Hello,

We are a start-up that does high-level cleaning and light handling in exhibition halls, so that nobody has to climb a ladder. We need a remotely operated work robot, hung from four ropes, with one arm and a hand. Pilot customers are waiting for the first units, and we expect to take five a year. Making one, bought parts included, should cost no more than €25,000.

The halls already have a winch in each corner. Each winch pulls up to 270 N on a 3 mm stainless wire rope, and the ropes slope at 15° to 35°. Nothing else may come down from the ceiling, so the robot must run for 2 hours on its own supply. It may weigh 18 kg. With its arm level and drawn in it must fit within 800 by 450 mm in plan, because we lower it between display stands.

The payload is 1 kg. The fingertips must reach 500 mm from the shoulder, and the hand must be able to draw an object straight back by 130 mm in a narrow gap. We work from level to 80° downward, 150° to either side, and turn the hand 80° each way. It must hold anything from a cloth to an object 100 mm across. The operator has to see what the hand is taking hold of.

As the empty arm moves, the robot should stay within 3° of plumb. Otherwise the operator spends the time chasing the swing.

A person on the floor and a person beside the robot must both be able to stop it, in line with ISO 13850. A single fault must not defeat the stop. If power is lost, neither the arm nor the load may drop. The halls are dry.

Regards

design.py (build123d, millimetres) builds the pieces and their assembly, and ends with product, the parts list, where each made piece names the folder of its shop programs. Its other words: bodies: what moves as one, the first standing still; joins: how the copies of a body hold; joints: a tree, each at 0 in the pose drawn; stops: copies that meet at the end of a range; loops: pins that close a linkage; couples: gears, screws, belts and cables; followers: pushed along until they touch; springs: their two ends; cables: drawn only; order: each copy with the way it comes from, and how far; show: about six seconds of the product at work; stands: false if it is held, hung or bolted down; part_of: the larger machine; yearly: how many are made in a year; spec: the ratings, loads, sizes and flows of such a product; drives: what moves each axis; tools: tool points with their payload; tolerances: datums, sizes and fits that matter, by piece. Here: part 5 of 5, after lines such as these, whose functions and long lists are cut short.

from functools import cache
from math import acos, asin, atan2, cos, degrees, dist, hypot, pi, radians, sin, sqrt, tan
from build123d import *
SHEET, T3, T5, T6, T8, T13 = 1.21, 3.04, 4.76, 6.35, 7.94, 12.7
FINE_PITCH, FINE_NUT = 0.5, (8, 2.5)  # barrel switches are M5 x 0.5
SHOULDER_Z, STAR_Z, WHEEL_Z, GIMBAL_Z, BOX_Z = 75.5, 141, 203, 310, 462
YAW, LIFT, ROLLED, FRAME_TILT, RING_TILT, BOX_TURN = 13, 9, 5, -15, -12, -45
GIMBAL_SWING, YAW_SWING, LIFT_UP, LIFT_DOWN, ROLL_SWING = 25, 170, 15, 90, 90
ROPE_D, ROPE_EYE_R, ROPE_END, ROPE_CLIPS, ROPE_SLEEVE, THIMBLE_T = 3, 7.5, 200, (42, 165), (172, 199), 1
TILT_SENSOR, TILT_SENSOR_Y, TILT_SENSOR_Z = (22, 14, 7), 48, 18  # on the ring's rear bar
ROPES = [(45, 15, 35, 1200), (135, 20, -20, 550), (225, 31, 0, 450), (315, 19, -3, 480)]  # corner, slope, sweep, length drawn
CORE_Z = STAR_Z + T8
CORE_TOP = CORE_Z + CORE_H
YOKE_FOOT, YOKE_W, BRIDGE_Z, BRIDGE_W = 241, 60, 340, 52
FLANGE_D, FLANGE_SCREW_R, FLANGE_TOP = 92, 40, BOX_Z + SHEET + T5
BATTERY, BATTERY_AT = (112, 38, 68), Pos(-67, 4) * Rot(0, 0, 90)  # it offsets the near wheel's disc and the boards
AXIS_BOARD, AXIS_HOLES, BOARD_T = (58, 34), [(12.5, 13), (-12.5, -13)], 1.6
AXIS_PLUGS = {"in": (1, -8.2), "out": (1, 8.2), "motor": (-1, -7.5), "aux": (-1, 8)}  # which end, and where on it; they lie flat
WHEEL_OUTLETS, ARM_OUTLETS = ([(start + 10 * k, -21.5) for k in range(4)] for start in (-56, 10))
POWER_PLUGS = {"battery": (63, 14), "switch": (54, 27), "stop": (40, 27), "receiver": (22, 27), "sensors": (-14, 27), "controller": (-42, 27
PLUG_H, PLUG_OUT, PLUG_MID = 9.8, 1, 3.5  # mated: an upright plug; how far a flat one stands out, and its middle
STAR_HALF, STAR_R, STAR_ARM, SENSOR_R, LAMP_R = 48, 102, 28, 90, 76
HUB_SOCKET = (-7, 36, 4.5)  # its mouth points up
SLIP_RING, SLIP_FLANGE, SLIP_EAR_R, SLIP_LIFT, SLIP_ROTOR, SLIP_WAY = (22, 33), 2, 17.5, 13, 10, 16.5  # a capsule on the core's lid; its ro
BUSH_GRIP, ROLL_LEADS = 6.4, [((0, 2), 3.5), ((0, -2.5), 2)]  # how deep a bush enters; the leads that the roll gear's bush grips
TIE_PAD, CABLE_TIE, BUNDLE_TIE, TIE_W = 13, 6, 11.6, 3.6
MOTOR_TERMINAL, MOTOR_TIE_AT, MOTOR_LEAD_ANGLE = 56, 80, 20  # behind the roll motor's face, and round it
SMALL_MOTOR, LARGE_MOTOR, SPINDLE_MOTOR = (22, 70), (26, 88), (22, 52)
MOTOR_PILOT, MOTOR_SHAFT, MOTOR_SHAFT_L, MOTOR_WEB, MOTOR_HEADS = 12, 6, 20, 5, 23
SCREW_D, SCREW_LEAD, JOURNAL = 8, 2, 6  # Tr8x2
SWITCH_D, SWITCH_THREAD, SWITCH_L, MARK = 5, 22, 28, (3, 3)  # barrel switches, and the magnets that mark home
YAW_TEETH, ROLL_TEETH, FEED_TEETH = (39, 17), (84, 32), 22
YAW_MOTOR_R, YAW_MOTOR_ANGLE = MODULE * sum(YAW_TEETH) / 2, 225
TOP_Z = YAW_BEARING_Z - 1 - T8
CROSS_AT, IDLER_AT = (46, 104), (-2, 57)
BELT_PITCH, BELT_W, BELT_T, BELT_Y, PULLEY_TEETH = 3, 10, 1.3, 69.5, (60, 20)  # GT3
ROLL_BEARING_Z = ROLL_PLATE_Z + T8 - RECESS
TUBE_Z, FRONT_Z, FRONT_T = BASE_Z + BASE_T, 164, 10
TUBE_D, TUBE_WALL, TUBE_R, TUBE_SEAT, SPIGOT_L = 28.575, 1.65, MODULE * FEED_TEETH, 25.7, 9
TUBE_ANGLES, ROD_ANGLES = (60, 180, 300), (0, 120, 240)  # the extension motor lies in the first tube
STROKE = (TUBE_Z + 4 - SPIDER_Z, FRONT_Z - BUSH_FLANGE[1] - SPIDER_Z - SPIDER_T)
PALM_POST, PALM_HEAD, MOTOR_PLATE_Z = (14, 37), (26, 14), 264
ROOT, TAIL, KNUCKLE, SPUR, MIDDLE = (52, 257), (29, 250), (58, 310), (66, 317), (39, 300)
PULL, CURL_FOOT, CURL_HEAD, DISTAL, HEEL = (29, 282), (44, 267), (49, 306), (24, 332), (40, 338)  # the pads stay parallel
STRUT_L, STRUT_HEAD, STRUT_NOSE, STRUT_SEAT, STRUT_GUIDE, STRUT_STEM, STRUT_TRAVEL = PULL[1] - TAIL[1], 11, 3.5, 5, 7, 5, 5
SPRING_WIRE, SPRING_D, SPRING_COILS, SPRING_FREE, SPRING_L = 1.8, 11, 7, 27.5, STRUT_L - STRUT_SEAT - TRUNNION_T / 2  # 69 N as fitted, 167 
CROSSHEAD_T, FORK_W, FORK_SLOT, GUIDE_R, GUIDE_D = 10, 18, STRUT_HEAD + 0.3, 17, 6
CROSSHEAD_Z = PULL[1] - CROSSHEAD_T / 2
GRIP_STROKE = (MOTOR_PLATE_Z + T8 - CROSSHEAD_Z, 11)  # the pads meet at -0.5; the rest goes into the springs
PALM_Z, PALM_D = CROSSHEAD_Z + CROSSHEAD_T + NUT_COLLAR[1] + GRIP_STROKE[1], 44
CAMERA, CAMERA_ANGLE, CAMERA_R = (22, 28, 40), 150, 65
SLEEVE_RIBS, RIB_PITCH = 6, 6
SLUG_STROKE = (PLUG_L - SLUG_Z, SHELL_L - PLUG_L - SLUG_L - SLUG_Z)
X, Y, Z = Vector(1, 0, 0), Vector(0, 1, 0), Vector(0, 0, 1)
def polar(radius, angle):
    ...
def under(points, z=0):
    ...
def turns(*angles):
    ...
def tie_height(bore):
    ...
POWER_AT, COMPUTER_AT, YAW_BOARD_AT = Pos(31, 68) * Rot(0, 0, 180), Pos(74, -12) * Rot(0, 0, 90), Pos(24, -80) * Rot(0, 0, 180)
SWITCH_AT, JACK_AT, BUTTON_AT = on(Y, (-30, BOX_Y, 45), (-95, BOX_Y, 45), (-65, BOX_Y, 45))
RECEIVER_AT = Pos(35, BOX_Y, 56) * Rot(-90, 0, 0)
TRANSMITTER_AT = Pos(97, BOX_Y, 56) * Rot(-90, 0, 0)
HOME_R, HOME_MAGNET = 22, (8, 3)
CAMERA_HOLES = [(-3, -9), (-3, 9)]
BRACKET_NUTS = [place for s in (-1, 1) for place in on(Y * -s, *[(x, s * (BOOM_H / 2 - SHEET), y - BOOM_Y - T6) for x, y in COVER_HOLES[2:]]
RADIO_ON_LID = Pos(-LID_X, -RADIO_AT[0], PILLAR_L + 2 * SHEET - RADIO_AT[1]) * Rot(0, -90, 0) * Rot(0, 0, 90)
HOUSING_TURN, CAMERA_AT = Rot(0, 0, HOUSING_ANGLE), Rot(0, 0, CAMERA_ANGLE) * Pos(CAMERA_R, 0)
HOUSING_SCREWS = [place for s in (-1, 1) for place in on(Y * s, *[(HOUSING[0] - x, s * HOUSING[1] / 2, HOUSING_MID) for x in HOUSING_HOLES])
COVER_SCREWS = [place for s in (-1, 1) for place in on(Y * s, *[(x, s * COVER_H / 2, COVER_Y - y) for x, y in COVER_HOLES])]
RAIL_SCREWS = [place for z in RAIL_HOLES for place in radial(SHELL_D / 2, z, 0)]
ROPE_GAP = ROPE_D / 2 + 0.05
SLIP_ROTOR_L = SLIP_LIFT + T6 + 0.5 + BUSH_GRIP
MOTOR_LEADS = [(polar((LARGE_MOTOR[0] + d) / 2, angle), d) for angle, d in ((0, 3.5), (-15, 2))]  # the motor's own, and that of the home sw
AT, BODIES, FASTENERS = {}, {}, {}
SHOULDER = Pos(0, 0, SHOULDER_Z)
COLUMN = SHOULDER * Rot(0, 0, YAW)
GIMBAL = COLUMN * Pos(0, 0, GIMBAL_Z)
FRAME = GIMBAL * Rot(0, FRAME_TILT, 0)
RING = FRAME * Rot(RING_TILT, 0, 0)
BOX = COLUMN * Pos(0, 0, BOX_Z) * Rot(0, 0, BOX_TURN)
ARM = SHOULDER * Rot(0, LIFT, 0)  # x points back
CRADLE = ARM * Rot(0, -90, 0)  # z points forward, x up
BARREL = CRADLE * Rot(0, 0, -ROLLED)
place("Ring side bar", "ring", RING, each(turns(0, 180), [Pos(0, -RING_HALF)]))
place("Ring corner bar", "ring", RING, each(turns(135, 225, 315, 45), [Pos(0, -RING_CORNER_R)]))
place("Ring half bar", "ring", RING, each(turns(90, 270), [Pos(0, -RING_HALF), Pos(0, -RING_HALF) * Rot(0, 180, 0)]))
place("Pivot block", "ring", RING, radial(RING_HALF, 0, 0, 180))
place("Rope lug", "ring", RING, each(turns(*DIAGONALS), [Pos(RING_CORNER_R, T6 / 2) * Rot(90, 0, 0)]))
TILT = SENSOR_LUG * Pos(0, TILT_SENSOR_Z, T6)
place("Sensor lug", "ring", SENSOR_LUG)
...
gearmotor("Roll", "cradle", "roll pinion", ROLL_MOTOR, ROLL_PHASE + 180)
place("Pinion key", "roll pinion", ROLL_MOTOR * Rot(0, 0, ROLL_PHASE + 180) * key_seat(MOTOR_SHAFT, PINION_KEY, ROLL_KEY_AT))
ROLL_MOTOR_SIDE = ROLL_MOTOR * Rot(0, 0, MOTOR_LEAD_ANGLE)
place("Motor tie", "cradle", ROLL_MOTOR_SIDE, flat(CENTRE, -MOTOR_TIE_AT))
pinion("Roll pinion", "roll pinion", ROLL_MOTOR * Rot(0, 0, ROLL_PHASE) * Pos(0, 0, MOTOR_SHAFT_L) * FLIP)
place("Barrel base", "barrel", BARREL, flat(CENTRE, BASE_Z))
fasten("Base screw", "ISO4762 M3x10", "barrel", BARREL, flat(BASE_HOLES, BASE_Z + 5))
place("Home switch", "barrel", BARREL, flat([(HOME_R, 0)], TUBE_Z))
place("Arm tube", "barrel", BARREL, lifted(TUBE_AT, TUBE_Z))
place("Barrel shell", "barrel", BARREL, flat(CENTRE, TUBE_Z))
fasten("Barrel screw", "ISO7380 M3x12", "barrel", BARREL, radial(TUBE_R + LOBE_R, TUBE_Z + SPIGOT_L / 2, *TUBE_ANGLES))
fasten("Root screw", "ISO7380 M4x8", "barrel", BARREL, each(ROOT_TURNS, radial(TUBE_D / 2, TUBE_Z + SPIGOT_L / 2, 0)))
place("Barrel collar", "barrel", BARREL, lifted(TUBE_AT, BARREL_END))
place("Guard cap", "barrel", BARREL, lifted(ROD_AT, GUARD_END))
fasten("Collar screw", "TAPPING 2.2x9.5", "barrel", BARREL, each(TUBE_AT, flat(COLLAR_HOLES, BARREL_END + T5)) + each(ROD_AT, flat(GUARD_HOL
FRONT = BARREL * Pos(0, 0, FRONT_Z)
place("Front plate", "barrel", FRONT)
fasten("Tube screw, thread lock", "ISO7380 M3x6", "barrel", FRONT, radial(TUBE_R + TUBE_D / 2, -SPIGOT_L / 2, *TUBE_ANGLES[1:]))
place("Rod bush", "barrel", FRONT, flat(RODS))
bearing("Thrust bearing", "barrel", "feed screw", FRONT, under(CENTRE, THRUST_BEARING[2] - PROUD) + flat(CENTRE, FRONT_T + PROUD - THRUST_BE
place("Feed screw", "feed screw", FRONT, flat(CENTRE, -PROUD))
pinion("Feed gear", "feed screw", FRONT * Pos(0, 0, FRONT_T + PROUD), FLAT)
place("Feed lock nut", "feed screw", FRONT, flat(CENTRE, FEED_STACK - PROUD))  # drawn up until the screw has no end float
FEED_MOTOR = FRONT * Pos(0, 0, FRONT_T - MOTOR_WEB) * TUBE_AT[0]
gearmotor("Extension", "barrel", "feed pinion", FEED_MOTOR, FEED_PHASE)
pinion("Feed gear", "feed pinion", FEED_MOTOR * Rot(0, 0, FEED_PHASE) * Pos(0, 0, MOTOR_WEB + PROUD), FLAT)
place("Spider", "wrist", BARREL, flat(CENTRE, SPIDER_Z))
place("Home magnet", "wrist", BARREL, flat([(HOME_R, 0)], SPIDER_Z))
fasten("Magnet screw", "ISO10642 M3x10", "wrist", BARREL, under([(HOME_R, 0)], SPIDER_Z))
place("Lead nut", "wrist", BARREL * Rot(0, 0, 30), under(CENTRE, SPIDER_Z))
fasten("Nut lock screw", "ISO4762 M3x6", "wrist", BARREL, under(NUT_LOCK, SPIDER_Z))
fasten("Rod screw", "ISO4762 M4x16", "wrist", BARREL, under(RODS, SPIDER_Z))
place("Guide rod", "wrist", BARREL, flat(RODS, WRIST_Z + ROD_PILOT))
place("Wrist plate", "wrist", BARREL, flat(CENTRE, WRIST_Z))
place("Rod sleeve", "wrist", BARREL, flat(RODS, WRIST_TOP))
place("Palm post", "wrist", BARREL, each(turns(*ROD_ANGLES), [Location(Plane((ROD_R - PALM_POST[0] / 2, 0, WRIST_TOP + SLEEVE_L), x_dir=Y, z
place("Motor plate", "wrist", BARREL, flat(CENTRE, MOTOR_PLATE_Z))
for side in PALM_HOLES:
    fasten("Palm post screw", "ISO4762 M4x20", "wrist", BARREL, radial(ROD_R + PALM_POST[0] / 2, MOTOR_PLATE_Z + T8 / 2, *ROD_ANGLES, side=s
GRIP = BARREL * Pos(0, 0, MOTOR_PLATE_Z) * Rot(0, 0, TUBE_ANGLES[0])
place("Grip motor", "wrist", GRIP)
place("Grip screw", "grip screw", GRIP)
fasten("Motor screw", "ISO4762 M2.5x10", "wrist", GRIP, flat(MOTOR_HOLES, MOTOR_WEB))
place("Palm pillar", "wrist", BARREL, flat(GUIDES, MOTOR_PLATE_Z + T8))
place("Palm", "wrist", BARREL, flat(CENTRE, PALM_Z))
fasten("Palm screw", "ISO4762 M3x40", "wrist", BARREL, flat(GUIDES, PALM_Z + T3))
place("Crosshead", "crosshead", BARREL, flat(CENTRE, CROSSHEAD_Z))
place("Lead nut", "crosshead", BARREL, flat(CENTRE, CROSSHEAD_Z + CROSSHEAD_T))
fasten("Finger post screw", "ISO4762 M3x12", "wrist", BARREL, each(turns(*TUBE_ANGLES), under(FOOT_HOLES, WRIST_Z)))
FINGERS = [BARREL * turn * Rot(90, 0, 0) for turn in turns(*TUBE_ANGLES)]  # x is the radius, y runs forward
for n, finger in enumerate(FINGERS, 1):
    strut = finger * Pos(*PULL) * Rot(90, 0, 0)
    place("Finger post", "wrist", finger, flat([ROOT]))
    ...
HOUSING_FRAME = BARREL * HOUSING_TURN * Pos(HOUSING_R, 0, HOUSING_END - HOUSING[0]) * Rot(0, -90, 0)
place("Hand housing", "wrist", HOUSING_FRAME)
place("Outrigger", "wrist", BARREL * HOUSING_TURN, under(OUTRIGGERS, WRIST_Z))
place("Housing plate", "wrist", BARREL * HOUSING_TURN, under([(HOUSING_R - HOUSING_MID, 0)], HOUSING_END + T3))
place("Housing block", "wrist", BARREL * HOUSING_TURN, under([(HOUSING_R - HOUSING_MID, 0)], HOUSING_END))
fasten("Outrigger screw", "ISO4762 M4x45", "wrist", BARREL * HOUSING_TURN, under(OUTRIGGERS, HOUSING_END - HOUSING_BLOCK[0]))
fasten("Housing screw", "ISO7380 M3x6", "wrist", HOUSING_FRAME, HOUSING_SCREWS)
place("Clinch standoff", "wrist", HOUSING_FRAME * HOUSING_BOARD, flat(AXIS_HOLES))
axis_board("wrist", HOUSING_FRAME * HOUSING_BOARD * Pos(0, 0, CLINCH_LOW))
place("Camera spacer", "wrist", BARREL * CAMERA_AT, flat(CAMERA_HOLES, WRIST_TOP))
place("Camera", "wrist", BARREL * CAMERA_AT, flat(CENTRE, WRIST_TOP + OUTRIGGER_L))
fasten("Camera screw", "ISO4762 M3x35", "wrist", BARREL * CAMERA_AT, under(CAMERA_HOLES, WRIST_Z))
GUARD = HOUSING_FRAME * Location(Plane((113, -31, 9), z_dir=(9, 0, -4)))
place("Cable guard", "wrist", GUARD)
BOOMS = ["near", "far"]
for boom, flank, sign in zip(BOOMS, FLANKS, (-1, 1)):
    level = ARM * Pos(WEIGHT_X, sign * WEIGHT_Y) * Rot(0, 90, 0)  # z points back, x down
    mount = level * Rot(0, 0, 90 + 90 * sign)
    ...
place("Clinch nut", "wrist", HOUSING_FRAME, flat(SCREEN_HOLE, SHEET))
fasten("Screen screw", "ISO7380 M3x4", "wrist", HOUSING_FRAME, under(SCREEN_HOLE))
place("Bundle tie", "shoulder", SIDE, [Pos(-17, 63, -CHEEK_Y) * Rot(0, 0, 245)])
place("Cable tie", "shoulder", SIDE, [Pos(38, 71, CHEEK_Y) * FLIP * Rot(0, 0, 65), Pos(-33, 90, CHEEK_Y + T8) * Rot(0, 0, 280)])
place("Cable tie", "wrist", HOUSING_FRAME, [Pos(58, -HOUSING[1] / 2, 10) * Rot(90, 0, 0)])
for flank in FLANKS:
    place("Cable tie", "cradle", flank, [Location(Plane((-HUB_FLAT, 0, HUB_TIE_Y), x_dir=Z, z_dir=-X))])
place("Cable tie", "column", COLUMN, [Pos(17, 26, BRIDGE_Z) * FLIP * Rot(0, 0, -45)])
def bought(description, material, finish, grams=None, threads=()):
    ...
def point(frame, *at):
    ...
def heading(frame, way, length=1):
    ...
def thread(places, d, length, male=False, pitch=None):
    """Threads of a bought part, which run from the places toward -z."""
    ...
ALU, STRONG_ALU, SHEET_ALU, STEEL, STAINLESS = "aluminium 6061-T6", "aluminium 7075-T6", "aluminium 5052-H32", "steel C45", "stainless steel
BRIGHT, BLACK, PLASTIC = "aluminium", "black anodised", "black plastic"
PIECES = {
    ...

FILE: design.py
    "Ring tilt sensor": bought("two-axis inclinometer with gyro, 5 V 0.2 W, serial, with moulded lead", "PBT-GF30", PLASTIC, 6),
    **{name: bought("capsule slip ring 22 mm, 18 ways of 2 A, 48 V, gold contacts, with leads", "PC", PLASTIC, grams) for name, grams in (("Slip ring stator", 22), ("Slip ring rotor", 10))},
    "Signal lamp": bought("LED signal lamp on a stem, 5 V 0.2 W", "PC", "white plastic", 6, thread([Pos()], 5, 7, True)),
    "Camera": bought("camera with 5.8 GHz video transmitter and stub antenna, 5 V 2 W", "ABS", PLASTIC, 40, thread(under(CAMERA_HOLES), 3, 10)),
    "Cable bush": bought("ribbed push-in grommet bush 10.6 x 13", "PA6", PLASTIC, 0.4), "Post liner": bought("flanged liner tube 17.6 x 19, cut to length", "PA6", PLASTIC),
    "Rotor grommet": bought("ribbed grommet 9.7 x 13", "rubber NBR", "black rubber"), "Strain relief bush": bought("split strain-relief bush 13, gripping leads of 3.5 and 2", "PA6", PLASTIC, 0.9),
    "Motor tie": bought("cable tie 3.6 x 140", "PA6", PLASTIC, 0.5),
    **{name: bought("self-adhesive tie mount with cable tie", "PA6", PLASTIC, 0.6) for name in ("Cable tie", "Bundle tie")},
    "Cable guard": bought("ribbed cable guard 10 x 36, slit", "TPU", "light grey plastic", 2),
    "Home magnet": bought("countersunk ring magnet 8 x 3, for M3", "neodymium magnet", "steel", 1),
    **{name: bought("Hall home switch, 5 V, open collector", "PBT-GF30", PLASTIC, 0.5) for name in ("Home switch", "Roll home switch")},
    **{name: bought(f"{kind}, NPN open collector", STAINLESS, "steel", 4, thread([Pos()], SWITCH_D, SWITCH_THREAD, True, FINE_PITCH))
       for name, kind in (("Weight switch", "inductive home switch M5 x 0.5, 24 V"), ("Yaw home switch", "Hall home switch M5 x 0.5, 5 V"))},
}


# ---- Joints; 0 is the pose as drawn

def joint(name, kind, fixed, moves, frame, way, span=None, **more):
    return {"name": name, "type": kind, "on": fixed, "moves": moves, "at": point(frame, 0, 0, 0), "axis": heading(frame, way), **({"range": list(span)} if span else {}), **more}


def swing(half, pose):
    return -half - pose, half - pose

def spot_of(copy):
    name, n = copy.rsplit("-", 1)
    return AT[name][int(n) - 1]


def named(name, *numbers):
    return [f"{name}-{n}" for n in numbers or range(1, len(AT[name]) + 1)]


JOINTS = [
    joint("outer gimbal", "hinge", "ring", "frame", RING, X, swing(GIMBAL_SWING, -RING_TILT), holds_by="load"),
    joint("inner gimbal", "hinge", "frame", "column", GIMBAL, Y, swing(GIMBAL_SWING, -FRAME_TILT), holds_by="load"),
    *[joint(wheel, "hinge", "column", wheel, spot, Z) for wheel, spot in zip(WHEELS, AT["Wheel motor rotor"])],
    joint("yaw", "hinge", "column", "shoulder", SLEW, Z, swing(YAW_SWING, -YAW)),
    joint("yaw pinion", "hinge", "column", "yaw pinion", YAW_MOTOR, -Z),
    joint("shoulder", "hinge", "shoulder", "cradle", SHOULDER, Y, (-LIFT_DOWN - LIFT, LIFT_UP - LIFT)),
    joint("cross shaft", "hinge", "shoulder", "cross shaft", SIDE * Pos(*CROSS_AT), -Z),
    *[joint(f"{side} idler", "hinge", "shoulder", f"{side} idler", SIDE * Pos(*IDLER_AT, sign * BELT_Y), -Z) for side, sign in zip(BOOMS, (1, -1))],
    joint("roll", "hinge", "cradle", "barrel", BARREL * Pos(0, 0, ROLL_BEARING_Z), Z, swing(ROLL_SWING, -ROLLED)),
    joint("roll pinion", "hinge", "cradle", "roll pinion", ROLL_MOTOR, -Z),
    joint("extension", "slide", "barrel", "wrist", FRONT, Z, STROKE),
    joint("feed screw", "hinge", "barrel", "feed screw", FRONT, Z),
    joint("feed pinion", "hinge", "barrel", "feed pinion", FEED_MOTOR, Z),
    joint("grip", "slide", "wrist", "crosshead", BARREL * Pos(0, 0, CROSSHEAD_Z), Z, GRIP_STROKE),
    joint("grip screw", "hinge", "wrist", "grip screw", GRIP, Z),
    *[joint(f"{boom} weight", "slide", "cradle", f"{boom} weight", spot, Z, SLUG_STROKE) for boom, spot in zip(BOOMS, AT["Slug"])],
    *[joint(f"{boom} screw", "hinge", "cradle", f"{boom} screw", spot, Z) for boom, spot in zip(BOOMS, AT["Weight screw"])],
]
LOOPS, SPRINGS, FOLLOWERS = [], [], []
for n, (finger, spot) in enumerate(zip(FINGERS, AT["Finger spring"]), 1):
    proximal, middle, distal, strut, trunnion, curl, tip = (f"{part} {n}" for part in ("proximal", "middle", "distal", "strut", "trunnion", "curl link", "tip link"))
    JOINTS += [joint(moves, "hinge", fixed, moves, finger * Pos(*at), Z) for fixed, moves, at in (
        ("wrist", proximal, ROOT), (proximal, middle, MIDDLE), (middle, distal, DISTAL), ("crosshead", strut, PULL), ("wrist", curl, CURL_FOOT), (proximal, tip, SPUR))]
    JOINTS.append(joint(trunnion, "slide", strut, trunnion, finger * Pos(*TAIL), Y, (0, STRUT_TRAVEL)))
    LOOPS += [{"between": [a, b], "at": point(finger, *at), "axis": heading(finger, Z)} for a, b, at in ((trunnion, proximal, TAIL), (curl, middle, CURL_HEAD), (tip, distal, HEEL))]
    SPRINGS.append({"copy": f"Finger spring-{n}", "from": [strut, point(spot, 0, 0, 0)], "to": [trunnion, point(spot, 0, 0, SPRING_L)]})
    FOLLOWERS.append({"joint": trunnion, "between": [f"Trunnion-{n}", f"Strut screw-{n}"], "toward": -1})

STOPS = [{"joint": name, "at": span[end], "between": [a, b]} for name, span, pairs in (
    ("outer gimbal", swing(GIMBAL_SWING, -RING_TILT), [("Stop pin-2", "Ring half bar-1"), ("Stop pin-1", "Ring half bar-2")]),
    ("inner gimbal", swing(GIMBAL_SWING, -FRAME_TILT), [("Stop pin-5", "Frame side bar-1"), ("Stop pin-6", "Frame side bar-1")]),
    ("extension", STROKE, [("Rod screw-1", "Barrel base-1"), ("Spider-1", "Rod bush-1")]),
    ("grip", GRIP_STROKE, [("Crosshead-1", "Motor plate-1"), ("Lead nut-2", "Palm-1")]),
    *[(f"trunnion {n}", (0, STRUT_TRAVEL), [(f"Trunnion-{n}", f"Strut screw-{n}"), (f"Trunnion-{n}", f"Strut-{n}")]) for n in (1, 2, 3)],
    ("near weight", SLUG_STROKE, [("Slug-1", "Weight flange-1"), ("Slug-1", "Weight cap-1")]),
    ("far weight", SLUG_STROKE, [("Slug-2", "Weight flange-2"), ("Slug-2", "Weight cap-2")])) for end, (a, b) in enumerate(pairs)]

TURNS_A_MM = 360 / SCREW_LEAD
COUPLES = [
    {"follows": "yaw pinion", "drive": "yaw", "ratio": -YAW_TEETH[0] / YAW_TEETH[1], "between": ["Yaw pinion-1", "Yaw gear-1"]},
    {"follows": "cross shaft", "drive": "shoulder", "between": ["Small pulley-1", "Large pulley-1"], "belt": "Belt-1"},  # the far belt, phased by its clamp pulley, shares this load
    *[{"follows": f"{side} idler", "drive": "shoulder", "between": [f"Idler wheel-{n}", f"Large pulley-{n}"], "belt": f"Belt-{n}"} for n, side in enumerate(BOOMS, 1)],
    {"follows": "roll pinion", "drive": "roll", "ratio": -ROLL_TEETH[0] / ROLL_TEETH[1], "between": ["Roll pinion-1", "Roll gear-1"]},
    {"follows": "feed screw", "drive": "extension", "ratio": -TURNS_A_MM, "between": ["Feed screw-1", "Lead nut-1"]},
    {"follows": "feed pinion", "drive": "feed screw", "ratio": -1, "between": ["Feed gear-2", "Feed gear-1"]},
    {"follows": "grip screw", "drive": "grip", "ratio": -TURNS_A_MM, "between": ["Grip screw-1", "Lead nut-2"]},
    *[{"follows": f"{boom} screw", "drive": f"{boom} weight", "ratio": -TURNS_A_MM, "between": [f"Weight screw-{n}", f"Floating nut-{n}"]} for n, boom in enumerate(BOOMS, 1)],
]
DRIVES = [{"joint": name, "by": list(by), "rated": rated, "peak": peak, "speed": speed, **({"brake": True} if name == "shoulder" else {})} for name, by, rated, peak, speed in (
    *[(wheel, (f"Wheel motor stator-{n}", f"Wheel motor rotor-{n}"), 0.15, 0.3, 18000) for n, wheel in enumerate(WHEELS, 1)],
    ("yaw", ("Yaw motor-1", "Yaw motor shaft-1"), 3, 5, 30),
    ("shoulder", ("Shoulder motor-1", "Shoulder motor output-1"), 10, 15, 30),
    ("roll", ("Roll motor-1", "Roll motor shaft-1"), 2, 4, 60),
    ("extension", ("Extension motor-1", "Extension motor shaft-1"), 100, 160, 50),
    ("grip", ("Grip motor-1", "Grip screw-1"), 400, 600, 7),
    *[(f"{boom} weight", (f"Weight motor-{n}", f"Weight screw-{n}"), 50, 100, 40) for n, boom in enumerate(BOOMS, 1)])]


# ---- Joins

def nearest(how, name, *others):
    """Joins each copy of a piece to the closest copy of the others."""
    mates = [copy for other in others for copy in named(other)]
    return [[copy, min(mates, key=lambda mate: (spot_of(mate).position - spot_of(copy).position).length), how] for copy in named(name)]


def paired(how, firsts, seconds):
    return [[a, b, how] for a, b in zip(firsts, seconds)]


JOINS = [
    *paired("weld", named("Ring corner bar", 1, 2, 3, 4), named("Ring side bar", 2, 2, 1, 1)),
    *paired("weld", named("Ring corner bar", 1, 2, 3, 4), named("Ring half bar", 1, 4, 3, 2)),
    *paired("weld", named("Ring half bar"), named("Pivot block", 1, 1, 2, 2)),
    *paired("weld", named("Rope lug"), named("Ring corner bar")), ["Sensor lug-1", "Ring half bar-1", "weld"],
    *paired("linked", named("Shackle pin"), named("Rope lug")), *paired("linked", named("Rope"), named("Shackle bow")),
    *paired("clamp", named("Rope clip"), named("Rope", 1, 1, 2, 2, 3, 3, 4, 4)), ["Motor clamp-1", "Yaw motor-1", "clamp"], ["Clamp pulley-1", "Cross shaft-1", "clamp"],
    *paired("press", named("Rope sleeve"), named("Rope")),  # shrunk on
    *nearest("press", "Gimbal bearing outer ring", "Pivot block", "Frame side bar"),
    *paired("press", named("Pitch bearing outer ring") + named("Cross bearing outer ring"), named("Cheek", 1, 2, 1)),
    *nearest("press", "Thrust bearing outer ring", "Front plate"), *nearest("press", "Rod bush", "Front plate"),
    *nearest("press", "End bearing outer ring", "Weight cap"),
    *nearest("press", "Tall clinch standoff", "Box tray"), *nearest("press", "Battery stud", "Box tray"), *nearest("snap", "Main switch", "Box tray"),
    ["Cable bush-1", "Top plate-1", "press"], ["Strain relief bush-1", "Roll gear-1", "press"], ["Post liner-1", "Post flange-1", "rests"],
    ["Rotor grommet-1", "Yaw shaft-1", "press"], ["Slip ring rotor-1", "Rotor grommet-1", "press"], ["Motor tie-1", "Roll motor-1", "tie"],
    *paired("press", named("Yaw stop"), ["Star plate-1", "Top plate-1"]), *paired("press", named("Shoulder stop"), named("Cheek")),
    ["Pinion bearing outer ring-1", "Pinion steady-1", "press"], ["Pinion bearing inner ring-1", "Yaw motor shaft-1", "press"],
    *nearest("press", "Core dowel", "Core"), *nearest("press", "Cheek dowel", "Top plate"), *nearest("press", "Strut dowel", "Crosshead"),
    *paired("press", named("Clinch standoff"), named("Hand housing", 1, 1) + named("Board bracket", 1, 1, 2, 2)), *nearest("press", "Clinch nut", "Board bracket", "Hand housing"),
    *nearest("press", "Flywheel dowel", "Pinned flywheel"),
    *[[f"Link dowel-{2 * n + k}", f"Curl link-{2 * n + side}", "press"] for n in range(3) for k in (1, 2) for side in (1, 2)],
    *paired("glue", named("Pad plate"), named("Middle phalanx")), *paired("glue", named("Finger pad", 1, 3, 5), named("Pad plate")), *paired("glue", named("Finger pad", 2, 4, 6), named("Fingertip")),
    ["Home switch-1", "Barrel base-1", "glue"], ["Encoder magnet-1", "Idler wheel-1", "glue"], ["Roll home switch-1", "Roll plate-1", "glue"],
    *paired("glue", named("Mark magnet"), ["Yaw gear-1", "Roll gear-1"]), ["Motor collar-1", "Roll motor-1", "glue"],
    *nearest("glue", "Arm tube", "Front plate"),  # with retaining compound; the arm comes apart at the root
    *paired("glue", named("Bundle tie") + named("Cable tie"), ["Cheek-2", "Cheek-1", "Cheek-1", "Hand housing-1", "Pitch shaft-1", "Pitch shaft-2", "Yoke bridge-1"]),
]

# These are screwed together, reamed through and then dowelled: the lid once the yaw gears mesh, the cheeks on a bar through both bearing seats
REAMED_TOGETHER = [["Core", "Star plate"], ["Core", "Core lid"], ["Top plate", "Cheek"]]


# ---- Order of assembly

def put(name, *numbers, way=Z, travel=30, beside=None, frame=None):
    """Each copy comes in along its own axis, or that of a frame; screws that come the same way share a step."""
    steps = {}
    for copy in named(name, *numbers):
        toward = heading(frame or spot_of(copy), way)
        key = tuple(round(v, 5) for v in toward) if name in FASTENERS or "screw" in name.split()[1:] and not beside else copy
        steps.setdefault(key, {"put": [], "from": toward, "travel": travel})["put"] += [copy] + ([f"{beside}-{copy.rsplit('-', 1)[1]}"] if beside else [])
    return list(steps.values())


def put_bearing(name, *numbers, way=Z):
    return put(name + " outer ring", *numbers, way=way, beside=name + " inner ring")


def group(name, frame, way, travel, *steps):
    return [{"group": name, "steps": [step for some in steps for step in some]}, {"put": ["@" + name], "from": heading(frame, way), "travel": travel}]


def share(count, n):
    """The numbers of the nth set of so many copies."""
    return range(count * (n - 1) + 1, count * n + 1)


def finger_steps(n):
    pins, (one, two) = share(9, n), share(2, n)
    return group(f"finger {n}", FINGERS[n - 1], X, 50,
                 put("Middle phalanx", n), put("Phalanx side", one), put("Phalanx side", two, way=-Z), put("Phalanx screw", *share(4, n)), put("Ear screw", one, two), put("Pad plate", n),
                 put("Finger post", n, way=X), put("Finger foot", one), put("Finger foot", two, way=-Z), put("Foot screw", one, two),
                 put("Curl link", one), put("Curl link", two, way=-Z), put("Link dowel", one, two),
                 put("Proximal finger link", one), put("Finger pin", *pins[:4]),
                 group(f"spring strut {n}", FINGERS[n - 1], -Z, 30, put("Strut", n), put("Finger spring", n), put("Trunnion", n, way=-Y), put("Strut screw", n)),
                 put("Knuckle spacer", one, way=-Z), put("Tip link", n, way=-Z), put("Proximal finger link", two, way=-Z), put("Finger pin screw", *pins[:4]),
                 put("Distal finger plate", one), put("Finger pin", *pins[4:]), put("Knuckle spacer", two, way=-Z), put("Fingertip", n, way=-Z), put("Distal finger plate", two, way=-Z),
                 put("Finger pin screw", *pins[4:]), put("Finger pad", one, two)) + put("Finger post screw", one, two) + put("Strut dowel", n, travel=FORK_W + 1)


def boom_steps(n):
    flank, level = FLANKS[n - 1], spot_of(f"Slug-{n}")
    screws = share(8, n)
    return [*put("Boom plate", n, way=-Z), *put("Boom screw", *share(4, n)),
            *group(f"weight {n}", flank, Z, 60,
                   put("Weight flange", n), put("Weight motor", n, way=-Z, travel=180, beside="Weight screw"), put("Motor screw", *share(3, n + 4)),
                   put("Boom block", n, way=-Z, travel=100), put("Flange screw", *share(4, n)), put("Weight switch", n, way=-Z), put("Switch nut", n + 1),
                   group(f"shell {n}", level, Z, 175, put("Weight shell", n),
                         group(f"slug {n}", level, Z, 170, put("Slug", n), put("Floating nut", n, way=-Z), put("Float screw", *share(2, n)),
                               put("Weight rail", n, way=X, beside="Weight carriage"), put("Slug screw", *share(4, n), travel=50)),
                         put("Rail screw", *share(4, n)), put("Pointer", n)),
                   put("Shell screw", *screws[:4]), group(f"cap {n}", level, Z, 20, put("Weight cap", n), put_bearing("End bearing", n, way=-Z)), put("Shell screw", *screws[4:])),
            *put("Block screw", *share(2, n)),
            *group(f"bracket {n}", flank, Z, 60, put("Board bracket", n), put("Clinch nut", *share(4, n), travel=6), put("Clinch standoff", *share(2, n + 1), way=-Z),
                   put("Axis board", n + 5, frame=flank, travel=50), put("Board screw", *share(2, n + 3))),
            *put("Bracket screw", *share(2, n), travel=50), *put("Cable tie", n + 3),
            *put("Boom cover", n, way=-Z, travel=70), *put("Cover screw", *share(8, n))]  # the board is plugged before the cover goes on


HAND_STEPS = [
    put("Wrist plate"), put("Guide rod", way=-Z, travel=40), put("Rod sleeve", travel=40), put("Palm post", way=Y),
    group("grip drive", BARREL, Z, 70, put("Motor plate"), put("Grip motor", way=-Z, travel=50, beside="Grip screw"), put("Motor screw", *share(3, 4)), put("Palm pillar"),
          group("crosshead", BARREL, Z, 30, put("Crosshead"), put("Lead nut", 2)), put("Palm"), put("Palm screw", travel=45)),
    put("Palm post screw"), *[finger_steps(n) for n in (1, 2, 3)], put("Camera spacer", way=X), put("Camera", way=X), put("Camera screw", travel=40),
    put("Outrigger"), put("Housing plate"), put("Housing block"), put("Outrigger screw", travel=50),
]
FRONT_STEPS = [
    put("Front plate"), put("Rod bush", way=-Z), put_bearing("Thrust bearing"), put("Feed screw", way=-Z), put("Feed gear", 1), put("Feed lock nut"), put("Pinion set screw", 3, travel=6),
    put("Extension motor", way=-Z, travel=40, beside="Extension motor shaft"), put("Motor screw", *share(3, 3)), put("Feed gear", 2), put("Pinion set screw", 4, travel=6),
    put("Arm tube", way=-Z, travel=90), put("Tube screw, thread lock"),
    group("hand", BARREL, Z, 230, *HAND_STEPS),
    group("spider", BARREL, -Z, 40, put("Spider"), put("Lead nut", 1), put("Nut lock screw"), put("Home magnet", way=-Z), put("Magnet screw")), put("Rod screw"),
]
ARM_STEPS = [
    put("Roll plate"), put("Roll stop", 1, 2), put("Roll home switch"), put_bearing("Slew bearing", 2), put("Slew screw", *share(6, 2)),
    put("Barrel base", travel=90), put("Base screw"), put("Home switch"), group("roll gear", ROLL_GEAR, Z, 30, put("Roll gear"), put("Roll stop", 3), put("Mark magnet", 2, way=-Z), put("Strain relief bush")),
    put("Roll gear screw"), put("Barrel shell"), put("Barrel collar", way=X), put("Guard cap"), put("Collar screw"),
    group("front", BARREL, Z, 200, *FRONT_STEPS), put("Root screw", travel=9), put("Barrel screw", travel=13),
    put("Motor collar"), put("Roll motor", way=-Z, travel=40, beside="Roll motor shaft"), put("Motor screw", *share(3, 2)),
    put("Pinion key", 2, travel=5), put("Roll pinion", way=-Z), put("Pinion set screw", 2, travel=6), put("Cradle arm"), put("Cradle screw"),
    group("housing", HOUSING_FRAME, -Z, 30, put("Hand housing"), put("Clinch standoff", 1, 2, way=-Z), put("Clinch nut", 9, travel=6), put("Screen screw"),
          put("Axis board", 5), put("Board screw", 5, 6), put("Cable tie", 3)), put("Housing screw", travel=8),
]
COLUMN_STEPS = [
    put("Star plate"), put("Yaw stop", 1), put_bearing("Slew bearing", 1), put("Slew screw", *share(6, 1)), put("Yaw shaft"), put("Yaw shaft screw"),
    put("Yaw key", travel=5), put("Yaw gear"), put("Yaw set screw"), put("Mark magnet", 1, way=-Z),
    put("Core", travel=120), put("Core screw", *share(4, 1)), put("Core dowel", 1, 2), put("Range sensor"), put("Sensor screw"), put("Signal lamp"),
    group("yaw drive", COLUMN, Z, 30, put("Yaw motor mount"), put("Yaw motor", way=-Z, travel=45, beside="Yaw motor shaft"), put("Motor screw", *share(3, 1)),
          put("Motor clamp", way=X), put("Clamp screw"), put("Pinion key", 1, travel=5), put("Yaw pinion"), put("Pinion set screw", 1, travel=6), put("Steady spacer"),
          group("steady", MOUNT, -Z, 20, put("Pinion steady"), put_bearing("Pinion bearing")), put("Steady screw"),
          put("Core lid", way=-Z), put("Mount screw"), put("Yaw home switch", way=-Z), put("Switch nut", 1)),
    put("Core screw", *share(4, 2)), put("Core dowel", 3, 4),
    put("Rotor grommet", travel=80), put("Slip ring spacer"), put("Slip ring stator", travel=80, beside="Slip ring rotor"), put("Slip ring screw"), put("Yoke plate"), put("Yoke screw"),
    group("post", COLUMN, Z, 30, put("Yoke bridge"), put("Post"), put("Post screw", *share(6, 1)), put("Cable tie", 6)), put("Bridge screw"),
]
ORDER = [
    *put("Ring side bar", 1), *put("Ring corner bar"), *put("Ring side bar", 2), *put("Ring half bar", frame=RING), *put("Pivot block", frame=RING), *put("Rope lug", frame=RING), *put("Sensor lug", frame=RING),
    *put_bearing("Gimbal bearing", 1, 2), *put("Shackle bow", way=X), *put("Shackle pin"),
    *[{"put": [rope], "in_place": "threaded"} for rope in named("Rope")], *put("Rope clip", way=X, travel=ROPE_END), *put("Rope sleeve", way=X),
    *group("gimbal frame", FRAME, Z, 60, put("Frame side bar"), put_bearing("Gimbal bearing", 3, 4), put("Frame end bar"), put("Frame screw"), put("Pivot plate"), put("Pivot plate screw")),
    *put("Pivot screw", 1, 2, travel=40), *put("Pivot nut", 1, 2, travel=8), *put("Stop pin", *share(4, 1)), *put("Ring tilt sensor", way=Y), *put("Tilt sensor screw", travel=14),
    *group("column", COLUMN, -Z, 220, *COLUMN_STEPS), *put("Pivot screw", 3, 4, travel=70),
    *[{"put": [nut], "path": [heading(spot_of(nut), Z, 8), heading(GIMBAL, X, 30)]} for nut in named("Pivot nut", 3, 4)], *put("Stop pin", *share(4, 2), travel=10),
    *put("Wheel motor stator", beside="Wheel motor rotor"), *put("Wheel motor screw"), *put("Hood back plate"), *put("Flywheel"),
    *group("near wheel", AT["Pinned flywheel"][0], Z, 30, put("Pinned flywheel"), put("Flywheel dowel")), *put("Flywheel screw"), *put("Inertia disc"), *put("Disc screw", travel=40),
    *put("Wheel hood"), *put("Deep wheel hood", travel=60), *put("Hood screw", travel=45),
    *group("box", BOX, Z, 30, put("Box tray"), put("Tall clinch standoff", way=-Z), put("Battery stud", way=-Z), put("Post flange", way=-Z), put("Floor screw"),
           put("Main switch"), put("Charge socket"), put("Socket nut"), put("Stop button"), put("Button nut"), put("Stop receiver"), put("Stop transmitter"), put("Radio screw", 3, 4, 5, 6), put("Box pillar"), put("Box screw", *share(8, 1))),
    *put("Post screw", *share(6, 2), travel=90), *put("Post liner", travel=130), *put("Battery", travel=90), *put("Battery nut", travel=90), *put("Power board", travel=90), *put("Controller", travel=90), *put("Deck screw", travel=90),
    *put("Axis board", 1, travel=90), *put("Board screw", 1, 2, travel=90),
    *group("lid", BOX, Z, 90, put("Box lid"), put("Radio"), put("Radio screw", 1, 2)), *put("Box screw", *share(8, 2)),
    *group("top", TOP, -Z, 30, put("Top plate"), put("Yaw stop", 2), put("Cable bush")), *put("Top plate screw"),
    *put("Short standoff"), *put("Axis board", 2), *put("Long standoff", 1, 2), *put("Axis board", 3), *put("Long standoff", 3, 4), *put("Axis board", 4), *put("Board screw", 3, 4),
    *group("near cheek", SIDE, Z, 60, put("Cheek", 1), put("Shoulder stop", 1), put("Cable tie", 1, 2)),
    *group("far cheek", SIDE, -Z, 60, put("Cheek", 2), put("Shoulder stop", 2), put("Bundle tie"), put("Shoulder motor", way=-Z, beside="Shoulder motor output"), put("Head screw")), *put("Cheek screw"), *put("Cheek dowel"),
    *group("keyed shaft", CROSS, Z, 170, put("Cross shaft"), put("Output key")), *put_bearing("Cross bearing"), *put("Output set screw"), *put("Pulley key", travel=5), *put("Small pulley"), *put("Pulley set screw"),
    *[step for n in (1, 2) for step in group(f"tensioner {n}", spot_of(f"Idler stud-{n}"), Z, 30, put("Tensioner plate", n), put("Idler stud", n, beside="Idler wheel"), put("Idler nut", n, way=-Z))],
    *put("Tensioner screw"), *put_bearing("Pitch bearing"),
    *group("arm", SHOULDER, -Z, 120, *ARM_STEPS),
    *[step for n in (1, 2) for step in group(f"pitch shaft {n}", FLANKS[n - 1], Z, 60, put("Pitch shaft", n), put("Pitch key", n, travel=8), put("Large pulley", n, way=-Z, travel=50), put("Hub set screw", n))],
    *put("Shaft screw"), *[{"put": [belt], "in_place": "wound"} for belt in named("Belt")],
    *put("Clamp pulley"), *put("Pulley clamp screw"),  # the pulley slides into its slack belt, and is clamped once both belts are tensioned
    *put("Encoder magnet"), *put("Encoder standoff"), *put("Shoulder encoder"), *put("Encoder screw"), *boom_steps(1), *boom_steps(2),
    {"put": named("Cable guard"), "in_place": "opened"}, {"put": named("Motor tie"), "in_place": "tied"},
]

# ---- Cables
# Supply: battery 22.2 V 6 Ah -> 15 A fuse on the power board. The charge socket goes to the battery's protection board.
# 5 V rail, 2 A: a fuse of 2 A -> main switch -> converter -> controller, radio, four range sensors, the ring's tilt sensor and the lamp.
# Logic rail, 22.2 V, fused 1 A: from the main switch to the axis boards, their encoders and the camera. A stop leaves it on, so no axis loses its count.
# Drive rails, 22.2 V: a master relay feeds one relay for the arm and one for the wheels, so a stop also parts the spinning wheels from the arm and its brake.
#   Resistors behind a precharge relay charge both rails before the rail relays close; diodes give braking current back to the battery.
#   The controller reads all three rails back, and won't start on a welded contact.
#   The stop has two channels: the master relay; and the rail relays with the precharge relay. Either alone leaves no path to a rail. Each runs through a contact of the button
#   and one of the stop receiver, which opens on the operator's radio stop or on a lost link; both channels also drop when the controller's heartbeat ends.
#   The stop transmitter, fed by the logic rail, reads both channels right behind the button's contacts, and sends a stop to the hall's winches when either is dead.
# Wheels: four outlets, each fused 5 A, with 0.68 mm2 a pole and CAN to the socket of a motor (its driver and encoder are built in, 5 A at peak).
# Arm: four outlets, each fused 3 A, with 0.5 mm2 a pole, logic rail and CAN: yaw board (0.9 A at peak); and, through the slip ring (18 ways of 2 A: each branch has two a pole, and they share logic rail and CAN),
#   extension board -> hand board (2.2 A); roll board -> near boom board (2.2 A); shoulder board -> far boom board (2.5 A).
#   Every driver reports its current, and the controller gives the wheels what the arm leaves of 15 A.
# Each axis board drives one motor, up to a limit that is set for it (1.6 A at most; the shoulder's, wound for 54 mN m/A, takes 1.4 A), and reads its encoder through the motor lead.
# A board's second plug takes the shoulder's brake (on when the arm's rail drops) and absolute encoder, a home switch, or the camera's 5 V. The hand finds home by its current, wide open.
# The ring's tilt sensor, less the controller's own, gives both gimbal angles. A lowered arm lifts the weights to the shackles' height, so once either angle passes 15 degrees
#   the controller halts yaw, keeps the shoulder above -45 degrees and has the winches level the ring.
# Leads that pass a bush or the post come with their contacts crimped on; these are clicked into the plugs' housings once they are through.
# Between its ties a loop hangs free; its points are listed with the nearest body

def cable(d, finish, *runs):
    """Each run is a body, a frame and the points that the cable passes in it; two points within 1.5 are one, and give its direction."""
    stops, ways = [], {}
    for body, at in [(body, Vector(point(frame, *at))) for body, frame, *points in runs for at in points]:
        if stops and (at - stops[-1][1]).length < 1.5:
            ways[len(stops) - 1] = at - stops[-1][1]
            stops[-1] = (body, at) if len(stops) > 1 else stops[0]
        else:
            stops.append((body, at))
    chords = [b - a for (_, a), (_, b) in zip(stops, stops[1:])]
    smooth = [chords[0], *[a * (b.length / a.length) + b * (a.length / b.length) for a, b in zip(chords, chords[1:])], chords[-1]]
    return {"d": d, "finish": finish, "through": [[body, [round(v, 2) for v in at], [round(v, 3) for v in ways.get(k, smooth[k]).normalized()]] for k, (body, at) in enumerate(stops)]}


def body_of(copy):
    return next(body for body, members in BODIES.items() if copy in members)


def tied(copy, y=0, z=0):
    """The run through a tie, so far off its middle."""
    height = tie_height(BUNDLE_TIE if copy.startswith("Bundle") else CABLE_TIE)
    return body_of(copy), spot_of(copy), (-1, y, height + z), (0, y, height + z)


def power_plug(at):
    return "column", DECK * POWER_AT * Pos(*at, BOARD_T + PLUG_H), (0, 0, 0), (0, 0, 1)


def axis_plug(n, name):
    end, y = AXIS_PLUGS[name]
    return body_of(f"Axis board-{n}"), AT["Axis board"][n - 1] * Pos(end * (AXIS_BOARD[0] / 2 + PLUG_OUT), y, BOARD_T + PLUG_MID), (0, 0, 0), (end, 0, 0)


def into(run):
    return (*run[:2], *run[:1:-1])


def down_the_post(radius, angle, low, *start):
    """From a plug in the box, by the runs that follow it."""
    x, y = polar(radius, angle)
    return *start, ("column", COLUMN, (x, y, BOX_Z + 20), (x, y, FLANGE_TOP + 1), (x, y, BOX_Z - 5), (x, y, low + 10), (x, y, low))


def to_slip_ring(outlet, angle, *points):
    return down_the_post(2.7, angle, CORE_TOP + T6 + SLIP_LIFT + SLIP_RING[1], power_plug(ARM_OUTLETS[outlet]), boxed(*points))


def from_slip_ring(angle):
    return "shoulder", COLUMN, *[(*polar(2.7, angle), z) for z in (CORE_TOP + T6 + SLIP_LIFT - SLIP_ROTOR_L, TOP_Z + 20, TOP_Z + 5, TOP_Z - 2)]


def gripped(lead):
    """The run through the roll gear's bush, toward the hand."""
    return "barrel", AT["Strain relief bush"][0], *[(*ROLL_LEADS[lead][0], z) for z in (2.5, 1.5, -BUSH_GRIP)]


def along_the_motor(lead, end):
    """The run through the roll motor's tie, to so far behind its face."""
    return "cradle", ROLL_MOTOR_SIDE, *[(*MOTOR_LEADS[lead][0], -z) for z in (MOTOR_TIE_AT + 1, MOTOR_TIE_AT, end + 1, end)]


def into_the_boom(n):
    """From the tie on the pitch shaft, round the boom plate's end, to the board."""
    bend = (-20.5, 0, -10), (-21.5, 0, -9), (-27, -1, 4), (-27, -1, 5), (-21.5, -3.5, 18)
    return tied(f"Cable tie-{n + 3}"), ("cradle", AT["Board bracket"][n - 1], *bend), into(axis_plug(n + 5, "in"))


def bay(*points):
    return "shoulder", SHOULDER, *points


def boxed(*points):
    return "column", BOX, *points


RUBBER, RED, BLUE = "black rubber", "red rubber", "#1c3fc0 rubber"
CABLES = [cable(ROPE_D, "stainless steel", ("ring", spot, (ROPE_END, 0, -ROPE_GAP), (length, 0, -ROPE_GAP))) for spot, (*_, length) in zip(AT["Rope"], ROPES)]
CABLES += [
    cable(4.5, RED, ("column", BOX * BATTERY_AT, (BATTERY[0] / 2, 0, 55), (BATTERY[0] / 2 + 1, 0, 55)), boxed((-60, 75, 57), (-40, 77, 55), (-32, 70, 50)), into(power_plug(POWER_PLUGS["battery"]))),
    cable(2.5, RED, ("column", BOX * JACK_AT, (0, 0, -13), (0, 0, -14)), boxed((-87, 86, 43)), ("column", BOX * BATTERY_AT, (BATTERY[0] / 2 + 1, 10, 40), (BATTERY[0] / 2, 10, 40))),
    cable(3, RUBBER, ("column", BOX * SWITCH_AT, (0, 0, -17), (0, 0, -18)), boxed((-23, 58, 42)), into(power_plug(POWER_PLUGS["switch"]))),
    cable(3.5, RUBBER, ("column", BOX * BUTTON_AT, (0, 0, -28), (0, 0, -29)), boxed((-50, 73, 45), (-18, 49, 41)), into(power_plug(POWER_PLUGS["stop"]))),
    cable(3.5, RUBBER, ("column", BOX * RECEIVER_AT, (0, 0, 0), (0, 0, -1)), boxed((23, 71, 49), (13, 49, 39)), into(power_plug(POWER_PLUGS["receiver"]))),
    cable(3.5, RUBBER, ("column", BOX * TRANSMITTER_AT, (0, 0, 0), (0, 0, -1)), boxed((97, 88, 49)), into(power_plug(POWER_PLUGS["transmitter"]))),
    cable(4, RUBBER, power_plug(POWER_PLUGS["controller"]), boxed((80, 12, 50), (86, -20, 29), (86, -20, 28))),
    cable(3, RUBBER, ("column", LID * RADIO_ON_LID, (0, 0, 0), (0, 0, -1)), boxed((-107, 90, 39), (-99, 20, 48), (-85, -53, 52), (-21, -55, 59), (46, -31, 54), (74, -20, 29), (74, -20, 28))),
    cable(4.5, RUBBER, power_plug(ARM_OUTLETS[0]), boxed((23, 73, 67), (15, 5, 74), (-26, -45, 41), (-27, -59, 28)), into(axis_plug(1, "in"))),
    cable(3, RUBBER, *down_the_post(7, YAW_MOTOR_ANGLE, BRIDGE_Z - 5, axis_plug(1, "motor"), boxed((68, -65, 24), (52, -41, 43), (16, -18, 39))),
          ("column", MOUNT, (-21, 0, 64), (-21, 0, 63), (-18, 0, 56), (-12, 0, 53), (-11, 0, 53))),
    cable(2, BLUE, *down_the_post(7.4, 82, BRIDGE_Z - 5, axis_plug(1, "aux"), boxed((66, -77, 25), (38, -46, 44), (-14, 4, 35))),
          ("column", AT["Yaw home switch"][0], (0, 0, -SWITCH_L - 26), (0, 0, -SWITCH_L - 1), (0, 0, -SWITCH_L))),
]
for outlet, socket, (angle, arch, points) in zip(WHEEL_OUTLETS[::-1], AT["Wheel motor stator"], (
        (30, ((49, 78, 44), (6, 11, 40)), ((11, 6, 323), (42, 24, 256))),
        (120, ((51, 77, 52), (-9, 18, 62)), ((-9, 13, 320), (-35, 40, 269))),
        (170, ((57, 71, 55), (-13, 11, 62)), ((-21, 0, 316), (-40, -8, 286), (-45, -30, 252))),
        (285, ((76, 78, 45), (17, 16, 39)), ((13, -11, 317), (34, -40, 267))))):
    CABLES.append(cable(4, RUBBER, *down_the_post(6.7, angle, BRIDGE_Z - 5, power_plug(outlet), boxed(*arch)), ("column", COLUMN, *points),
                        ("column", socket * Pos(*HUB_SOCKET), (-20, 0, 0), (0, 0, 0), (1, 0, 0))))
STAR_TOP = CORE_Z + 2.5
CABLES.append(cable(2.5, RUBBER, *down_the_post(7.2, 330, BRIDGE_Z - 5, power_plug(POWER_PLUGS["sensors"]), boxed((32, 23, 38), (15, 7, 31))),
                    ("column", COLUMN, (28, -16, 302), (44, -40, 243), (45, -35, 174), (*polar(LAMP_R - 4.5, 315), STAR_TOP + 8), (*polar(LAMP_R - 3.5, 315), STAR_TOP + 8))))
CABLES.append(cable(1.2, RED, ("column", COLUMN * Rot(0, 0, 315), (LAMP_R, -3.5, STAR_TOP), (LAMP_R, -4.5, STAR_TOP), (SENSOR_R - 11, -7.5, STAR_TOP), (SENSOR_R - 10, -7.5, STAR_TOP))))
for turn in turns(315, 45, 135):
    CABLES.append(cable(2.5, RUBBER, ("column", COLUMN * turn, (SENSOR_R - 10, 8, STAR_TOP), (62, 8, STAR_TOP), (46, 16, STAR_TOP), (16, 46, STAR_TOP), (8, 62, STAR_TOP), (8, SENSOR_R - 10, STAR_TOP))))
CABLES += [
    cable(4.5, RUBBER, from_slip_ring(180), bay((-18, 1, 98), (-52, -4, 96), (-64, -21, 103), (-58, -37, 109)), into(axis_plug(2, "in"))),
    cable(4.5, RUBBER, from_slip_ring(60), bay((-4, 8, 104), (-50, 2, 85), (-64, -17, 89), (-60, -35, 95)), into(axis_plug(3, "in"))),
    cable(4.5, RUBBER, from_slip_ring(300), bay((9, 12, 94), (22, 12, 82), (34, -2, 77), (31, -19, 80)), into(axis_plug(4, "in"))),
    cable(5.5, RUBBER, axis_plug(2, "out"), bay((-62, -18, 108), (-65, 1, 100), (-50, 15, 94), (-28, 23, 90), (-17, 37, 81)), tied("Bundle tie-1", -2.7, 0.9), bay((-33, 49, 35)),
          ("cradle", ARM, (-47, 63, -6), (-48, 86, -18), (-47, 108, -42), (-44, 112, -69), (-55, 105, -112), (-94, 92, -160)),
          ("wrist", ARM, (-150, 76, -176), (-193, 60, -158), (-201, 48, -121), (-197, 35, -90)), ("wrist", HOUSING_FRAME, (84, -28, 7)), into(tied("Cable tie-3")),
          ("wrist", HOUSING_FRAME, (15, -25.2, 11), (14, -25.2, 11), (2.2, -20.3, 11), (-2.7, -8.5, 11), (2.2, 3.3, 11)), into(axis_plug(5, "in"))),
    cable(5.5, RUBBER, axis_plug(3, "out"), bay((-72, -29, 102), (-79, -57, 120), (-53, -72, 119)), tied("Cable tie-2"), bay((-32, -73, 52), (-47, -71, 23), (-77, -66, -3)),
          ("cradle", ARM, (-70, -75, -48), (-35, -84, -39), (-22, -87, -12), (-17, -97, -2)), *into_the_boom(1)),

    cable(4.5, RUBBER, axis_plug(4, "out"), bay((36, -31, 80), (42, -12, 78), (-2, 39, 76)), tied("Bundle tie-1", 2.6, 2.2), bay((-46, 41, 31), (-61, 58, 16)),
          ("cradle", ARM, (-54, 76, -7), (-29, 86, -7), (-22, 91, -4)), *into_the_boom(2)),
    cable(3.5, RED, axis_plug(4, "motor"), bay((-66, -22, 85), (-84, -3, 97), (-89, 21, 105), (-89, 22, 105))),
    cable(2.5, BLUE, axis_plug(4, "aux"), bay((-58, -36, 82), (-67, -23, 82), (-74, -1, 92), (-76, 21, 101), (-76, 22, 101))),
    cable(3, RUBBER, axis_plug(4, "aux"), bay((-60, -48, 93), (-48, -65, 113), (-26, -76, 110), (-13, -84, 95), (-8, -89, 73), (-8, -89, 72))),
    cable(3.5, RED, axis_plug(3, "motor"), bay((32, -30, 95), (17, 17, 89), (-8, 40, 78)), tied("Bundle tie-1", 2.6, -2.2), bay((-51, 66, 40), (-53, 95, 14)),
          ("cradle", CRADLE, (-39, 69, 69), (-58, 51, 65)), along_the_motor(0, MOTOR_TERMINAL)),
    cable(2, BLUE, axis_plug(3, "aux"), bay((26, -18, 92), (18, 16, 78), (5, 40, 77)), tied("Bundle tie-1", -1, -3.8), bay((-49, 67, 41), (-49, 97, 11)),
          ("cradle", CRADLE, (-42, 61, 68), (-60, 43, 59)), along_the_motor(1, 30), ("cradle", CRADLE, (-66, 29, -28), (-62, 6, -34), (-49, -20, -41)),
          ("cradle", AT["Roll home switch"][0], (14, 1, 1), (5, 0, 1), (4, 0, 1))),
    cable(3.5, RUBBER, axis_plug(2, "motor"), bay((31, -45, 99), (34, -48, 85)), tied("Cable tie-1", 1), bay((58, -46, 52), (87, -46, 53), (102, -30, 61), (95, -13, 60)),
          ("cradle", ARM, (73, -8, 42), (71, -4, 8)), gripped(0),
          ("barrel", BARREL * Rot(0, 0, TUBE_ANGLES[0]), (-1, -1, -41), (6, -1, -29), (17, -1, -5), (TUBE_R, 0, 30), (TUBE_R, 0, FRONT_Z + FRONT_T - MOTOR_WEB - SMALL_MOTOR[1]))),
    cable(2, BLUE, axis_plug(2, "aux"), bay((28, -31, 103), (35, -44, 80)), tied("Cable tie-1", -1.9), bay((59, -50, 55), (88, -48, 55), (108, -30, 64), (95, -9, 61)),
          ("cradle", ARM, (71, -3, 42), (68, 1, 9)), gripped(1),
          ("barrel", BARREL, (-1, 3, -33), (3, 1, -24), (7.8, 0.5, -17.8), (12, 0, -16.3), (HOME_R - 4, 0, TUBE_Z + 1.5))),
    cable(3, RUBBER, axis_plug(5, "motor"), ("wrist", HOUSING_FRAME, (93, 8, 19), (101, 7, 27)), ("wrist", BARREL * HOUSING_TURN, (18, 5, 191), (0, 0, MOTOR_PLATE_Z - SPINDLE_MOTOR[1] - 1), (0, 0, MOTOR_PLATE_Z - SPINDLE_MOTOR[1]))),
    cable(3, "grey rubber", axis_plug(5, "aux"), ("wrist", HOUSING_FRAME, (97, -29, 12), (109, -31, 11)),
          ("wrist", GUARD, *[(0, 0, RIB_PITCH * k) for k in (0, 1, SLEEVE_RIBS - 1, SLEEVE_RIBS)]), ("wrist", BARREL * CAMERA_AT * Pos(0, CAMERA[1] / 2, 0), (1, 16, 237), (4, 1, 258), (4, 0, 258))),
]
for n, bracket, motor, switch in zip((6, 7), AT["Board bracket"], AT["Weight motor"], AT["Weight switch"]):  # each with a service loop
    CABLES += [cable(3, RUBBER, axis_plug(n, "motor"), ("cradle", bracket, (67, -7, 19), (72, -3, 10), (65, 10, 2), (48, 13, 12), (48, 4, 28)),
                     ("cradle", motor, (0, 0, -SPINDLE_MOTOR[1] - 1), (0, 0, -SPINDLE_MOTOR[1]))),
               cable(2, RUBBER, axis_plug(n, "aux"), ("cradle", bracket, (59, -3, 42), (59, 11, 46), (49, 14, 42), (47, 12, 32), (61, 6, 20), (78, 2, 16)),
                     ("cradle", switch, (0, 0, -SWITCH_L - 1), (0, 0, -SWITCH_L)))]
CABLES += [
    cable(4.5, RUBBER, *to_slip_ring(3, 180, (-8, 71, 50), (-3, 1, 48))),
    cable(4.5, RUBBER, *to_slip_ring(2, 60, (0, 74, 47), (-3, 5, 43))),
    cable(4.5, RUBBER, *to_slip_ring(1, 300, (8, 73, 48), (1, 6, 52))),
    cable(2.5, RUBBER, ("ring", TILT, *[(0, TILT_SENSOR[1] / 2 + y, TILT_SENSOR[2] / 2) for y in (5, 6)]), ("frame", FRAME, (76, 42, 58)), ("column", COLUMN, (48, 34, 354)), into(tied("Cable tie-6")),
          ("column", COLUMN, (8, 13, 332)), *[into(run) for run in down_the_post(7.2, 59, BRIDGE_Z - 1)], boxed((-2, 34, 35), (41, 21, 42), (74, 8, 29), (74, 8, 28))),
]

SHOW, pose = [], {name: 0 for name in ["outer gimbal", "inner gimbal"] + [drive["joint"] for drive in DRIVES]}
for seconds, move in (
        (2.4, {"shoulder": -60, "yaw": 35, "roll": 70, "extension": 120, "near weight": 65, "far weight": 65, "grip": 9, "front wheel": 720, "rear wheel": -720}),
        (1.3, {"grip": 0, "inner gimbal": -3, "outer gimbal": -3, "near wheel": 720, "far wheel": -720}),
        (2.4, pose)):
    SHOW.append({"move": {**(SHOW[-1]["move"] if SHOW else pose), **move}, "seconds": seconds})

product = {
    "name": "Rope-hung teleoperated work robot with one counterweighted arm and a three-finger hand",
    "yearly": 5,
    "pieces": PIECES, "bodies": BODIES, "joins": JOINS, "joints": JOINTS, "stops": STOPS, "loops": LOOPS, "springs": SPRINGS, "followers": FOLLOWERS, "couples": COUPLES, "drives": DRIVES, "cables": CABLES, "order": ORDER,
    "tolerances": {"together": REAMED_TOGETHER},
    "tools": [{"on": "Palm-1", "at": point(BARREL, 0, 0, PALM_Z + T3), "payload_kg": 1}],
    "stands": False, "part_of": "four-rope winch cell",  # the winches belong to the hall, and the ropes end short of them
    "show": SHOW,
    "spec": {"grams": 14300, "volts": 22.2, "watts": 60, "run_hours": 2},
}
